**Kick-off: 2 L Erlenmeyer culture flask with screw cap**

Cell-culture and microbiology labs want a light plastic Erlenmeyer flask of 2 L for mixing, shaking and storing aqueous media. We plan 60,000 a year.

**Use**
- Shake cultures are 400 to 800 mL; storage is up to 2 L. Users must see the contents and read the volume on the flask over that whole range, to 5%, in steps of 200 mL or finer.
- Full and closed, it must not leak upside down. The cap must not work loose on an orbital shaker.
- Wet, gloved hands close it with 4 N m at most and open it with 3 N m at most.
- One hand lifts it full by the neck. It stands on a 10° slope, full or empty.
- No glue or metal may touch the sample, nothing may drop into it on opening, and all wetted faces must be cleanable by hand.

**Fits**
- Spring clamps on the shaker take flasks of 160 to 168 mm diameter.
- Incubator shelves leave 300 mm of height, cap included.
- Labs own vented and ported caps with the 53B buttress thread. Our neck must take them: 53 mm over the thread, 50 mm at its root, pitch 4.23 mm, right hand, one start, flanks of 10° and 45°.
- Pipettes and funnels need a clear mouth of 38 mm.

**Limits**
- Empty mass with cap: 350 g.
- Steam at 121 °C for 20 minutes, empty and open. Storage down to -80 °C. Wiping with 70% ethanol.
- No pressure or vacuum service.

**Making**
We are a labware moulder. In house and at regular suppliers we have rubber moulding, machining, injection moulding, thermoforming, sheet cutting, extrusion, blow moulding, printing and clean assembly.

# The design

**What the brief fixes**

The clamp sets the body's diameter, the existing caps set the thread, and the shelf sets the height. Between them I choose the cone, the seal and the grip.

The loads are small. Two litres of water weigh 19.6 N and the empty flask 2.9 N, so a hand on the neck carries 22.5 N. The hardest load on the cap is the user's 4 N m. The difficult points are a tight seal on a blown neck, an even wall in a wide body, and a scale that reads true.

**A cone between two limits**

The body is 163 mm across, near the middle of the clamp's range. The cone's half angle then decides height and volume together. At 25°, even a 168 mm body holds only about 1.7 L below the neck. At 10°, a 160 mm body needs about 345 mm before the neck starts, which is over the shelf limit. At 17.2° the cone meets the 47 mm neck about 215 mm up, 2 L stands at about 171 mm, and the capped flask is 267 mm high.

The heel has a 24 mm radius, so the flat standing ring ends at a radius of 57.5 mm. To tip on a 10° slope, the centre of mass would have to be 57.5 / tan 10° = 326 mm up, above the cap.

**A clear skin that bears steam**

PET is clear but softens far below 121 °C. Polypropylene bears the steam but is cloudy. Polycarbonate is clear, tough in the cold and stiff at 121 °C, so the flask is polycarbonate.

The wall is 2 mm. The skin has about 1,000 cm², so each millimetre of wall weighs 1,000 × 0.1 × 1.2 = 120 g. At 2 mm the skin weighs about 240 g. With the flange, the thread, the cap and the extra resin that blowing needs at the heel, the whole product comes to 297 g; at 3 mm it would pass 400 g.

**Blowing the body without a weld in the neck**

The choice is between an injected preform and an extruded parison. A preform leaves no weld but needs its own injection mould as well as the blow mould. I take the parison and deal with its weld.

- A 46 mm parison passes inside the 47 mm neck, so no pinch-off crosses the thread or rim. It blows up by 163 / 46 = 3.5.
- Flattened, it leaves a weld π × 46 / 2 = 72 mm long across the base. The base is raised 3 mm in the middle, and on each side of that a groove 1 mm deep follows the parting, out to a radius of 45 mm. The weld stays off the bench, and the outer part of the standing ring is unbroken.
- The large heel radius limits thinning where the parison stretches furthest.
- The neck is trimmed at the rim and bored to 46 mm, which leaves 2 mm of wall under the thread's root. Below that the inside narrows gently to 43 mm, with no ledge to hold liquid.

A 60 mm flange under the thread gives the fingers a ledge of (60 - 47) / 2 = 6.5 mm.

**A scale that starts on the heel**

Sixteen ticks, raised 0.4 mm, are engraved in one mould half, clear of the parting. Fifteen run from 600 to 2,000 mL in steps of 100 mL, long at the even hundreds. The 600 mL tick is the first that falls on the straight cone, but a scale that began there would leave a 400 mL culture to be measured in. So a long 400 mL tick stands on the heel's curve, 25 mm up. Numbers 5 mm high stand beside the long ticks, since without them the user would have to count. They are made of straight strokes, which a small cutter follows easily.

At 600 mL one millimetre of level is about 18.6 mL, or 3%. At 400 mL it is about 20 mL, the whole 5%, so the wall thickness matters most there. The 400 mL tick and its number are therefore engraved last, at the height found by weighing water in the first blown flasks.

The seam round the heel lies 18 mm up. At the widest line, 24 mm up, it would run 1 mm under the 400 mL tick and through its number.

**Sealing on a narrow rim**

A sealing lip moulded into the cap would need a bore that is round to within the lip's interference. That is a lot to ask of a thin blown neck, which can go oval again after boring. A soft flat gasket on the rim's end forgives more.

The gasket is silicone of 40 Shore A, 50 × 41 × 2 mm. The rim has a flat land only 0.6 mm wide, between a rounded outer edge and a chamfer. Shut, the gasket is squeezed from 2.0 to 1.6 mm, or 20%. I estimate 130 N for this. With friction of 0.6 at the rim and 0.25 in the thread, the torque is 130 N × (14.3 + 6.5 + 0.7 mm) = 2.8 N m.

As drawn, the gasket is also the stop. The skirt ends 1.5 mm above the flange and the cap's thread runs on for 0.8 mm, so nothing else takes the force first.

The gasket is stretched 2% over a 41.8 mm ring under the cap's top and sits behind a 0.2 mm bead, so it should leave with the cap. Two notches in the ring, 8 mm wide, let a fingernail hook it out for washing.

**Thread and grip**

The flanks overlap by 0.8 mm for two turns: 2 × π × 52.2 × 0.8 = 262 mm², so 130 N presses with 0.5 MPa. The helix angle is atan(4.23 / (π × 52.2)) = 1.5°, against a friction angle of 14°, so the thread holds itself as long as the gasket keeps it pressed.

A plain ribbed skirt of 60.5 mm would need about 46 N of friction on each side for 2.8 N m. With a wet glove at 0.3, that is a pinch of over 150 N. Four lugs, 81 mm across, turn this into a push about 36 mm from the axis: 2.8 / (2 × 0.036) = 39 N on each of two lugs. Forty-eight fine ribs help while the cap runs freely.

**Moulding the cap**

The cap is injection moulded in white medical polypropylene, which bears the steam and runs easily on polycarbonate. The gate is in the middle of the crown, away from the gasket's seat.

- The lugs are hoods, open below, with walls of about 2.4 mm. Solid lugs would sink.
- The parting follows the lugs' sloping lower edges.
- A threaded sleeve unscrews from inside. The recess above the thread is therefore 51.2 mm, smaller than the thread's 51.4 mm crests.
- A centre pin draws back first, so the ring can give inwards while its bead strips.

**Cutting the gasket**

A flat ring needs no rubber mould. It is cut from cured 2 mm sheet on a steel-rule die, both circles in one stroke so that they are concentric.

**Assembly**

Blow the mouldings clean. Pass the gasket through the cap's thread, which it clears, and push it over the bead onto its seat. Stand the flask in a padded nest, lower the cap, and run it down with a torque-limited chuck. No part is bought in ready-made; resin and silicone sheet are.

**Check against the brief**

- Capacity of 2 L: met, at about 171 mm.
- Visible contents: met by the clear wall.
- Scale steps: met, 200 mL from 400 to 600 mL and 100 mL from there up, with a number at each long tick.
- Scale within 5%: to be tested by weighing water, above all at 400 mL, where one millimetre is the whole 5%.
- Clamp: met, 163 mm, and 163.4 mm over the 400 mL tick, within 160 to 168 mm.
- Height: met, 267 mm of the 300 mm allowed.
- Mass: met, 297 g against 350 g.
- 53B thread: met by its sizes, 53 mm over the thread, 50 mm at its root, pitch 4.23 mm, right hand, one start, flanks of 10° and 45°; trial fits with the labs' caps are to be tested.
- Mouth: met, 43 mm at its narrowest, where 38 mm is needed.
- Leak upside down: to be tested.
- Cap staying tight on the shaker: to be tested. The helix angle is safe, but the gasket must keep its squeeze.
- Closing torque: 2.8 N m worked, to be tested, since both frictions are assumed.
- Opening torque: 130 × (14.3 + 6.5 - 0.7) = 2.6 N m at full friction. I expect nearer 1.5 N m; to be tested. **Missed after a hard closing**: a cap closed with the full 4 N m could need 4 × 20.1 / 21.5 = 3.7 N m, over the limit. Before release, the flange and our cap must get a stop that ends the turning at 20% squeeze and clears the labs' own caps, and the gasket must be softer, since at 40 Shore A only 0.4 × (3 / 2.6 - 1) = 0.06 mm more squeeze reaches the limit. The gasket's hardness and the tolerances on that squeeze have still to be worked out, so that the thinnest gasket seals and the thickest lets the cap open.
- Lifting by the neck: met, 22.5 N under the flange.
- 10° slope: met for tipping; sliding on a wet bench is to be tested.
- No glue or metal: met.
- Nothing dropping in: to be tested, since a gasket left squeezed for long may stick to the rim.
- Cleaning by hand: met, with the gasket hooked out and a brush through the 43 mm neck.
- Steam: met for single cycles at 121 °C, empty and with the cap off, since polycarbonate softens near 145 °C and polypropylene melts near 160 °C. Repeated steaming weakens polycarbonate, so the number of cycles is to be tested.
- -80 °C: to be tested. Polypropylene turns brittle and the seal is unproved when frozen. **Missed when full**: 2 L of water swells by about 9% to 2.18 L as it freezes, about all that the flask holds to its rim. The body must get more room above the 2 L tick, still to be worked out and not yet in the model, or the buyer must say how full it is frozen.
- 70% ethanol: met for wiping. Alkalis, ketones and esters craze the flask and must be kept off it.
- 60,000 a year: suits all three processes; not costed.

The main weak spot is the heel, where blowing thins the wall. The parison must be programmed thicker there, and first shots cut open to confirm at least 0.8 mm.

The model does not yet have the separate stop or more room for ice, and keeps the 40 Shore A gasket.

design.py (build123d, millimetres) builds the pieces and their assembly, and ends with product, the parts list, where each made piece names the folder of its shop programs. Its other words: bodies: what moves as one, the first standing still; joins: how the copies of a body hold; joints: a tree, each at 0 in the pose drawn; holds_by: the pair that keeps a setting, or hand, or load; stops: copies that meet at the end of a range; order: each copy with the way it comes from, and how far; show: about six seconds of the product at work; comes_out: pulls right out; carries: the load of its use; yearly: how many are made in a year; spec: the ratings, loads, sizes and flows of such a product; lead: screwed in along its way.

FILE: design.py
from math import cos, pi, radians, tan

from build123d import *


# 53B buttress finish: right hand, one start, 6 threads an inch; a coarse ridge on the neck and one in the cap, engaged 0.8 deep
THREAD_D, PITCH, TURNS = 53, 4.23, 2
THREAD_W, LOAD_FLANK, BACK_FLANK, RAMP = 2.4, 10, 45, 25  # a ridge's width at its root, its flanks' slopes and that of its ends
ROOT_R, LIP_H, RIM_EDGE, LEAD_IN = 25, 4.5, 0.8, 0.6  # the neck at the thread's root, its plain lip, and the rim's two edges
CAP_ROOT_R, CAP_CREST_R, RECESS_R = 26.7, 25.7, 25.6  # all above the cap's thread lies inside its crests, so that the core unscrews
OVERTRAVEL = 0.8  # the cap's thread runs on so far, so that only the gasket stops the cap

# Flask
BODY_R, HEEL_R, CONE = 81.5, 24, 17.2  # CONE is the half angle
WALL = 2  # the full wall also stands under the thread's root
BASE_RISE, BASE_FLAT_R, BASE_BLEND = 3, 23, 10
BASE_FOOT_R = 34
RELIEF_L, RELIEF_R, RELIEF_H = 82, 8, 1  # a shallow groove along the parting keeps the tail's weld off the bench
GATE_R, GATE_RING_R, GATE_H = 4, 10, 0.5
NECK_R, NECK_BLEND = 23.5, 20
FLARE_H = 12  # under the skirt the neck widens gently to the thread's root, so that its bore has no ledge
FLANGE_R, FLANGE_T, FLANGE_Z, FLANGE_EDGE = 30, 2.5, 224.5, 0.8
SEAM_R, SEAM_H, SEAM_Z = 0.3, 0.15, 18  # the seam lies below the heel's widest line, clear of the lowest tick
HEEL_ML = 400  # the one tick on the heel's curve, drawn at its worked level
TICKS_ML = range(600, 2001, 100)
TICK_X, TOP_TICK_X, TICK_LONG, TICK_SHORT, TICK_R, TICK_H = -21, -25, 10, 5.5, 0.55, 0.4
DIGIT_X, DIGIT_STEP, DIGIT_W, STROKE = -8, 4, 2.2, 0.8
# A digit's level strokes, counted from below, and its upright ones: lower left and right, upper left and right
DIGITS = {"0": ("02", "0123"), "1": ("", "13"), "2": ("012", "03"), "4": ("1", "123"), "6": ("012", "012"), "8": ("012", "0123")}

# Gasket: 40 Shore A, drawn at its free size
GASKET_OD, GASKET_ID, GASKET_T = 50, 41, 2
SQUEEZE, STRETCH, GASKET_PLAY = 0.4, 0.4, 0.3  # squeezed 20% on the rim; stretched over the cap's ring, with play above its bead

# Cap: heights from the lower edge of its skirt
CAP_H, CAP_GAP, DRAFT = 41, 1.5, 0.6
CROWN_R, CROWN_EDGE, ROOT_EDGE, SHOULDER_Z = 28.75, 3.5, 0.5, 32
SKIRT_R, SKIRT_EDGE, PARTING_Z = 30.25, 0.6, 12
LUGS, LUG_R, LUG_W, LUG_BLEND, LUG_EDGE, TIP_EDGE = 4, 40.5, 14, 9, 1.2, 1.5
ROOF_SLOPE, CHEEK_SLOPE, TIP_SLOPE = 20, 33, 60
CHEEK_R, CHEEK_Z, CHEEK_BLEND = 31, 13.8, 3  # where a cheek's edge curves down into the skirt
RIBS, RIB_R, RIB_H, RIB_Z0, RIB_Z1 = 48, 0.9, 0.65, 3.5, 27
GUSSET_W, GUSSET_R, GUSSET_Z, GUSSET_EDGE, GUSSET_DRAFT = 4.6, 37.5, 40.8, 0.8, 2
TOP_T, CEILING_T, HOOD_T, HOOD_LEAN, MOUTH_R = 3, 2.4, 2.4, 0.2, 27.75
RING_T, RING_H, BEAD, SEAT_EDGE = 1.4, 4, 0.2, 0.2  # the ring that carries the gasket
NOTCH_W, NOTCH_DRAFT = 8, 5  # two gaps in the ring, where a fingernail gets behind the gasket

CAP_Z = FLANGE_Z + CAP_GAP
SEAT_Z = CAP_H - TOP_T
RIM_Z = CAP_Z + SEAT_Z - GASKET_T + SQUEEZE
THREAD_TOP = RIM_Z - LIP_H
THREAD_END = THREAD_TOP - TURNS * PITCH
TAPER, LEAN = tan(radians(CONE)), tan(radians(DRAFT))
FOOT_R = BODY_R - HEEL_R + HEEL_R / tan(radians(45 - CONE / 2))  # where the cone would meet the bench
RING_R = GASKET_ID / 2 + STRETCH
BEAD_Z = SEAT_Z - GASKET_T - GASKET_PLAY - BEAD


def thread(root, crest, turns):
    """A buttress ridge that starts at the back. The neck's flat flank faces down, and the cap's lies under it."""
    way, depth = (1 if crest > root else -1), abs(crest - root)
    load, back = tan(radians(LOAD_FLANK)), tan(radians(BACK_FLANK))
    foot, land = root - way * THREAD_W / 10, THREAD_W - depth * (load + back)  # the foot lies inside the wall
    heel, toe = ((r - THREAD_D / 2) * load for r in (foot, crest))
    with BuildPart() as ridge:
        with BuildSketch(Plane.XZ):
            Polygon((foot, heel), (crest, toe), (crest, toe + way * land), (foot, toe + way * (land + abs(crest - foot) * back)), align=None)
        with BuildLine():
            Helix(PITCH, turns * PITCH, crest)
        sweep(is_frenet=True)
        for z, end in (0, 1), (turns * PITCH, -1):  # both ends run out in a ramp
            with Locations(Pos(foot, 0, z + way * THREAD_W / 2) * Rot(Z=-way * end * RAMP)):
                Box(THREAD_W, 4 * THREAD_W, PITCH, align=(Align.MIN if way > 0 else Align.MAX, Align.CENTER, Align.CENTER), mode=Mode.SUBTRACT)
    return Pos(0, 0, THREAD_END) * Rot(Z=90) * ridge.part


def flask_body():
    """Raised base with its gate ring, heel, cone, neck and finish."""
    under = FLANGE_Z - FLANGE_T
    with BuildPart() as body:
        with BuildSketch(Plane.XZ):
            with BuildLine():
                SagittaArc((GATE_R, BASE_RISE), (GATE_RING_R, BASE_RISE), GATE_H)
                FilletPolyline((GATE_RING_R, BASE_RISE), (BASE_FLAT_R, BASE_RISE), (BASE_FOOT_R, 0), (FOOT_R, 0),
                               (NECK_R, (FOOT_R - NECK_R) / TAPER), (NECK_R, under), (ROOT_R, under + FLARE_H), (ROOT_R, RIM_Z),
                               radius=[BASE_BLEND, BASE_BLEND, HEEL_R, NECK_BLEND, NECK_BLEND, NECK_BLEND])
                Polyline((ROOT_R, RIM_Z), (0, RIM_Z), (0, BASE_RISE), (GATE_R, BASE_RISE))
            make_face()
        revolve(axis=Axis.Z)
    return body.part


def weld_relief(grow=0):
    """The groove across the base, or with one wall more the swelling that it leaves inside."""
    with BuildPart() as groove:
        with BuildSketch(Plane.XY.offset(RELIEF_H - RELIEF_R)):
            SlotCenterToCenter(RELIEF_L, 2 * (RELIEF_R + grow))
            split(bisect_by=Plane.XZ)
        revolve(axis=Axis((0, 0, RELIEF_H - RELIEF_R), (1, 0, 0)))
    return groove.part


def flask_room():
    with BuildPart() as skin:
        add(flask_body())
        offset(amount=-WALL, openings=skin.faces().sort_by(Axis.Z)[-1])
    return flask_body() - skin.part - weld_relief(WALL)


def tick_heights():
    """The level of each volume: what the heel holds, and a frustum above it. At its widest the heel is all but a cylinder."""
    room, low, z0 = flask_room(), HEEL_R + 1, 1.5 * HEEL_R
    r0 = FOOT_R - z0 * TAPER - WALL / cos(radians(CONE))
    wide = split(room, Plane.XY.offset(low), Keep.BOTTOM).volume
    heel = split(room, Plane.XY.offset(z0), Keep.BOTTOM).volume
    levels = {HEEL_ML: low + (1000 * HEEL_ML - wide) / (pi * (BODY_R - WALL) ** 2)}
    for ml in TICKS_ML:
        levels[ml] = z0 + (r0 - (r0**3 - 3 * TAPER * (1000 * ml - heel) / pi) ** (1 / 3)) / TAPER
    return levels


def tick(ml, z):
    """One mark of the scale, engraved in the mould: long at every 200 mL."""
    with BuildPart() as mark:
        with Locations((0, 0, z)):
            Torus((BODY_R if ml == HEEL_ML else FOOT_R - z * TAPER) + TICK_H - TICK_R, TICK_R)
        with Locations((TOP_TICK_X if ml == TICKS_ML[-1] else TICK_X, 0, z)):
            Box(TICK_SHORT if ml % 200 else TICK_LONG, BODY_R, 4 * TICK_R, align=(Align.MIN, Align.MAX, Align.CENTER), mode=Mode.INTERSECT)
    return mark.part


def numerals(levels):
    """A number beside each long mark, as high as the marks: its strokes end on heel and cone grown by that height."""
    bars, posts = [], []
    for ml, z in levels.items():
        for place, digit in enumerate("" if ml % 200 else str(ml)):
            x = DIGIT_X + place * DIGIT_STEP
            bars += [(x + DIGIT_W / 2, z + (int(n) - 1) * DIGIT_W) for n in DIGITS[digit][0]]
            posts += [(x + int(n) % 2 * DIGIT_W, z + (int(n) // 2 - 0.5) * DIGIT_W) for n in DIGITS[digit][1]]
    foot = (BODY_R - HEEL_R + (HEEL_R + TICK_H) / tan(radians(45 - CONE / 2)), -TICK_H)
    with BuildPart() as numbers:
        with BuildSketch(Plane.XZ):
            with Locations(*bars):
                Rectangle(DIGIT_W + STROKE, STROKE)
            with Locations(*posts):
                Rectangle(STROKE, DIGIT_W + STROKE)
        extrude(amount=BODY_R + HEEL_R)
        with BuildSketch(Plane.XZ) as grown:
            Polygon((0, -TICK_H), foot, (foot[0] - FLANGE_Z * TAPER, FLANGE_Z - TICK_H), (0, FLANGE_Z - TICK_H), align=None)
            round_corners(grown, (foot, HEEL_R + TICK_H))
        revolve(axis=Axis.Z, mode=Mode.INTERSECT)
    return numbers.part


def flask_outside():
    """The flask as its mould forms it, before it is hollow."""
    levels = tick_heights()
    ticks = [tick(ml, z) for ml, z in levels.items()]
    with BuildPart() as flask:
        add(flask_body())
        fillet(flask.faces().sort_by(Axis.Z)[-1].edges(), RIM_EDGE)
        with BuildSketch(Plane.XZ) as flange:
            with Locations((0, FLANGE_Z)):
                Rectangle(FLANGE_R, FLANGE_T, align=(Align.MIN, Align.MAX))
            fillet(flange.vertices().group_by(Axis.X)[-1], FLANGE_EDGE)
        revolve(axis=Axis.Z)
        with Locations((0, 0, SEAM_Z)):  # seam round the heel
            Torus(BODY_R - HEEL_R + ((HEEL_R + SEAM_H - SEAM_R) ** 2 - (HEEL_R - SEAM_Z) ** 2) ** 0.5, SEAM_R)
        add(weld_relief(), mode=Mode.SUBTRACT)
        add(ticks)
        add(numerals(levels))
        add(thread(ROOT_R, THREAD_D / 2, TURNS))
    return flask.part


def make_flask():
    with BuildPart() as flask:
        add(flask_outside())
        add(flask_room(), mode=Mode.SUBTRACT)
        chamfer(flask.faces().sort_by(Axis.Z)[-1].inner_wires()[0].edges(), LEAD_IN)
    return flask.part


def round_corners(section, *corners):
    for point, radius in corners:
        fillet(section.vertices().sort_by_distance(point)[0], radius)


def roof_z(r):
    return SHOULDER_Z - (r - CROWN_R) * tan(radians(ROOF_SLOPE))


def cap_top():
    """Crown, and the lugs' roof running all round."""
    with BuildPart() as top:
        with BuildSketch(Plane.XZ) as section:
            crown = (CROWN_R - (CAP_H - SHOULDER_Z) * LEAN, CAP_H)
            tip = (LUG_R - (roof_z(LUG_R) - PARTING_Z) * LEAN, roof_z(LUG_R))
            Polygon((0, PARTING_Z), (LUG_R, PARTING_Z), tip, (CROWN_R, SHOULDER_Z), crown, (0, CAP_H), align=None)
            round_corners(section, (crown, CROWN_EDGE), (tip, TIP_EDGE), ((CROWN_R, SHOULDER_Z), ROOT_EDGE))
        revolve(axis=Axis.Z)
    return top.part


def under_lugs():
    """What lies below the lugs' sloping edge, which the mould's parting follows."""
    knee = LUG_R - TIP_EDGE / 2
    z, out = CHEEK_Z + (knee - CHEEK_R) * tan(radians(CHEEK_SLOPE)), LUG_R + TIP_EDGE
    with BuildPart() as under:
        with BuildSketch(Plane.XZ) as section:
            Polygon((SKIRT_R, PARTING_Z), (out, PARTING_Z), (out, z + (out - knee) * tan(radians(TIP_SLOPE))), (knee, z),
                    (CHEEK_R, CHEEK_Z), align=None)
            round_corners(section, ((knee, z), TIP_EDGE), ((CHEEK_R, CHEEK_Z), CHEEK_BLEND))
        revolve(axis=Axis.Z)
    return under.part


def star(inset=0):
    """The plan of skirt and lugs, drafted upward from the parting."""
    with BuildPart() as prism:
        with BuildSketch(Plane.XY.offset(PARTING_Z)) as plan:
            Circle(SKIRT_R - inset)
            with PolarLocations(LUG_R / 2, LUGS):
                Rectangle(1.2 * LUG_R, LUG_W - 2 * inset)
            fillet(plan.vertices().filter_by(lambda v: Vector(v).length < LUG_R), LUG_BLEND + inset)
        extrude(amount=CAP_H)
        draft(prism.faces().sort_by(Axis.Z)[1:-1], Plane.XY.offset(PARTING_Z), DRAFT)
    return prism.part


def hood_pockets():
    """The hollows under the lugs."""
    end, drop = LUG_R - HOOD_T, HOOD_T / cos(radians(ROOF_SLOPE))
    with BuildPart() as pockets:
        with BuildSketch(Plane.XZ) as section:
            nose = (end - HOOD_LEAN, roof_z(end) - drop)
            Polygon((SKIRT_R, PARTING_Z), (end, PARTING_Z), nose, (SKIRT_R + HOOD_LEAN, roof_z(SKIRT_R) - drop), align=None)
            round_corners(section, (nose, HOOD_T / 2))
        revolve(axis=Axis.Z)
        add(star(HOOD_T), mode=Mode.INTERSECT)
    return pockets.part


def gusset():
    """The web from a lug's roof to the crown."""
    back, foot = THREAD_D / 2, roof_z(GUSSET_R) - GUSSET_EDGE
    with BuildPart() as web:
        with BuildSketch(Plane.XZ):
            Polygon((back, foot), (GUSSET_R, foot), (back, GUSSET_Z), align=None)
        extrude(amount=GUSSET_W / 2, both=True)
        draft(web.faces().filter_by(Axis.Y), Plane.XY.offset(foot), GUSSET_DRAFT)
        fillet(web.edges().sort_by(SortBy.LENGTH)[-2:], GUSSET_EDGE)
    return web.part


def rib(k):
    """Grip rib k, counted from a lug: five run up into each hood, one ends under each cheek, and five stand free between."""
    place = min(k % (RIBS // LUGS), -k % (RIBS // LUGS))
    top = roof_z(SKIRT_R) - HOOD_T if place < 3 else CHEEK_Z - RIB_R / 2 if place == 3 else RIB_Z1
    low = RIB_R - (PARTING_Z - RIB_Z0) * LEAN
    high = RIB_R + (top - PARTING_Z) * (LEAN if place < 3 else -LEAN)
    with BuildPart() as spindle:
        with BuildSketch(Plane.XZ):
            with BuildLine():
                CenterArc((0, RIB_Z0), low, -90, 90)
                Polyline((low, RIB_Z0), (RIB_R, PARTING_Z), (high, top))
                CenterArc((0, top), high, 0, 90)
                Line((0, top + high), (0, RIB_Z0 - low))
            make_face()
        revolve(axis=Axis.Z)
    return Rot(Z=k * 360 / RIBS) * Pos(SKIRT_R + RIB_H - RIB_R) * Rot(Z=180) * spindle.part


def cap_room():
    # Mouth, the thread's bore, the gasket's recess and seat, its beaded ring, and a ceiling that lies higher than the seat
    start, end = THREAD_END - CAP_Z - THREAD_W - LEAD_IN, THREAD_TOP - CAP_Z + OVERTRAVEL + CAP_ROOT_R - CAP_CREST_R
    seat, inner = RECESS_R - GASKET_T * LEAN, RING_R - RING_T
    tip, ceiling = SEAT_Z - RING_H, CAP_H - CEILING_T
    with BuildPart() as room:
        with BuildSketch(Plane.XZ) as section:
            Polygon((0, 0), (MOUTH_R + LEAD_IN, 0), (MOUTH_R, LEAD_IN), (MOUTH_R - start * LEAN, start - THREAD_W),
                    (CAP_ROOT_R, start), (CAP_ROOT_R, end), (RECESS_R, end + LEAD_IN), (seat, SEAT_Z),
                    (RING_R, SEAT_Z), (RING_R, BEAD_Z + BEAD), (RING_R + BEAD, BEAD_Z), (RING_R - STRETCH, tip),
                    (inner + RING_H * LEAN, tip), (inner, ceiling), (0, ceiling), align=None)
            round_corners(section, ((inner, ceiling), RING_T / 2), ((RING_R, SEAT_Z), SEAT_EDGE), ((seat, SEAT_Z), SEAT_EDGE))
        revolve(axis=Axis.Z)
    return room.part


def notches():
    """The ring's two gaps; the stretched gasket spans each one, over a floor that slopes away to the ceiling."""
    ceiling, out, root = CAP_H - CEILING_T, RING_R + RING_T, SEAT_Z - SEAT_EDGE
    with BuildPart() as gaps:
        with BuildSketch(Plane.XZ):
            Polygon((0, 0), (out, 0), (out, root), (RING_R, root), (RING_R - LEAD_IN, ceiling), (0, ceiling), align=None)
        revolve(axis=Axis.Z)
        with BuildSketch(Plane.XY.offset(ceiling)):
            Rectangle(THREAD_D, NOTCH_W)
        extrude(amount=-2 * RING_H, taper=-NOTCH_DRAFT, mode=Mode.INTERSECT)
    return gaps.part


def cap_thread():
    return Pos(0, 0, -CAP_Z) * thread(CAP_ROOT_R, CAP_CREST_R, TURNS + 1)


def cap_outside():
    """Crown, skirt, lugs, gussets and ribs, before the cap is hollow."""
    with BuildPart() as cap:
        add(cap_top())
        add(star(), mode=Mode.INTERSECT)
        shoulder = cap.edges().filter_by(GeomType.CIRCLE).filter_by(lambda e: (CROWN_R + SKIRT_R) / 2 < e.radius < SKIRT_R - LEAN)
        fillet(shoulder, LUG_EDGE)  # runs on round the lugs
        add(under_lugs(), mode=Mode.SUBTRACT)
        with BuildSketch(Plane.XZ) as skirt:
            foot = (SKIRT_R - PARTING_Z * LEAN, 0)
            Polygon((0, 0), foot, (SKIRT_R, PARTING_Z), (0, PARTING_Z), align=None)
            round_corners(skirt, (foot, SKIRT_EDGE))
        revolve(axis=Axis.Z)
        with PolarLocations(0, LUGS):
            add(gusset())
        add(hood_pockets(), mode=Mode.SUBTRACT)
        add([rib(k) for k in range(RIBS)])
    return cap.part


def make_cap():
    with BuildPart() as cap:
        add(cap_outside())
        add(cap_room(), mode=Mode.SUBTRACT)
        add(notches(), mode=Mode.SUBTRACT)
        add(cap_thread())
    return cap.part


def make_gasket():
    with BuildPart() as gasket:
        with BuildSketch():
            Circle(GASKET_OD / 2)
            Circle(GASKET_ID / 2, mode=Mode.SUBTRACT)
        extrude(amount=GASKET_T)
    return gasket.part


if __name__ == "__main__":
    assembly = Compound(children=[
        make_flask(),  # Flask-1
        Pos(0, 0, CAP_Z) * make_cap(),  # Cap-1
        Pos(0, 0, RIM_Z - SQUEEZE) * make_gasket(),  # Gasket-1
    ])

OPEN, SEATED = 360 * TURNS, round(360 * SQUEEZE / PITCH)  # degrees to free the cap, and to unload the gasket
CLEAR = round(RIM_Z - CAP_Z - TURNS * PITCH)  # lift that takes the free cap over the rim
SHUT_NMM, BREAK_NMM, RUN_NMM = 2800, 1500, 30
EMPTY_N, WATER_N, CAP_N, LUG_N, CLAMP_N = 2.9, 19.6, 0.31, 55, 35
FULL_N = EMPTY_N + WATER_N
LUG_AT, NECK_AT = [LUG_R, 0, CAP_Z + roof_z(LUG_R) - 4], [NECK_R, 0, FLANGE_Z - 2 * FLANGE_T]
SEAL = [["Gasket-1", "Flask-1"], ["Cap-1", "Flask-1"]]
product = {
    "name": "Erlenmeyer culture flask, 2 L, with 53B screw cap",
    "yearly": 60000,
    "pieces": {
        "Flask": {"folder": "flask", "material": "PC", "finish": "clear"},
        "Cap": {"folder": "cap", "material": "PP medical", "finish": "white plastic"},
        "Gasket": {"folder": "gasket", "material": "silicone", "finish": "#e4e2dc rubber"},
    },
    "bodies": {"flask": ["Flask-1"], "cap": ["Cap-1", "Gasket-1"]},
    "joins": [["Gasket-1", "Cap-1", "snap"]],
    # The joint ends where the thread lets go; from there the cap lifts straight off
    "joints": [{"name": "cap", "type": "screw", "on": "flask", "moves": "cap", "at": [0, 0, RIM_Z], "axis": [0, 0, 1], "pitch": PITCH,
                "range": [0, OPEN], "comes_out": True, "holds_by": ["Gasket-1", "Flask-1"]}],
    # The stop is soft: 2.8 N m press the narrow rim into the gasket with 130 N, and squeeze it by the drawn 20%
    "stops": [{"joint": "cap", "at": 0, "between": ["Gasket-1", "Flask-1"]}],
    "order": [{"put": ["Flask-1"]},
              {"group": "closure", "steps": [{"put": ["Cap-1"]}, {"put": ["Gasket-1"], "from": [0, 0, -1], "travel": CAP_H}]},
              {"put": ["@closure"], "path": [[0, 0, TURNS * PITCH], [0, 0, CAP_H]], "lead": PITCH, "at": [0, 0, RIM_Z]}],
    "show": [{"move": {"cap": OPEN}, "seconds": 3}, {"move": {"cap": 0}, "seconds": 3}],
    "carries": [{"on": ["Flask-1"], "newtons": WATER_N}],  # 2 L of water, as one force
    "spec": {
        "size": [163, 163, 267], "grams": 297,  # empty, as made
        # It is autoclaved only empty and with the cap off, and takes neither pressure nor vacuum
        "wetted": ["Flask-1", "Cap-1", "Gasket-1"], "meets": ["water", "ethanol", "autoclave"], "range_c": [-80, 121],
        "mates": [],
        "loads": [{"joint": "cap", "newton_metres": 4}, {"on": "Cap-1", "newtons": LUG_N, "way": [0, -1, 0], "at": LUG_AT}],
        "acts": [
            {"act": "lift", "mate": "bench", "grip": "Flask-1", "at": NECK_AT, "by": ["weight"],
             "curve": [[0, 0], [1, EMPTY_N], [100, EMPTY_N]], "source": "worked"},
            {"act": "screw cap open", "joint": "cap", "from": 0, "to": OPEN, "grip": "Cap-1", "at": LUG_AT, "hold": "Flask-1", "by": SEAL,
             "curve": [[0, 0], [2, BREAK_NMM], [SEATED, RUN_NMM], [OPEN, RUN_NMM]], "source": "usual value"},
            {"act": "take the free cap off and lay it down", "mate": "bench", "grip": "Cap-1", "at": LUG_AT, "hold": "Flask-1", "by": ["weight"],
             "curve": [[0, CAP_N], [CLEAR, CAP_N]], "source": "worked"},
            {"act": "screw cap close", "joint": "cap", "from": OPEN, "to": 0, "grip": "Cap-1", "at": LUG_AT, "hold": "Flask-1", "by": SEAL,
             "curve": [[OPEN, RUN_NMM], [SEATED, RUN_NMM], [SEATED / 2, 0.4 * SHUT_NMM], [0, SHUT_NMM]], "source": "usual value"},
            {"act": "spring clamp", "mate": "2 L shaker clamp", "grip": "Flask-1", "at": NECK_AT, "by": ["the clamp's fingers, riding over the heel"],
             "curve": [[0, 0], [15, CLAMP_N], [HEEL_R, 10], [50, 0]], "source": "usual value"},
            # Degrees of tilt against the weight in both hands
            {"act": "pour", "mate": "receiving vessel", "grip": "Flask-1", "at": NECK_AT, "by": ["weight"],
             "curve": [[0, FULL_N], [68, FULL_N], [80, 15.1], [90, 8.6], [100, 4.5], [107, EMPTY_N]], "source": "worked"},
        ]},
}
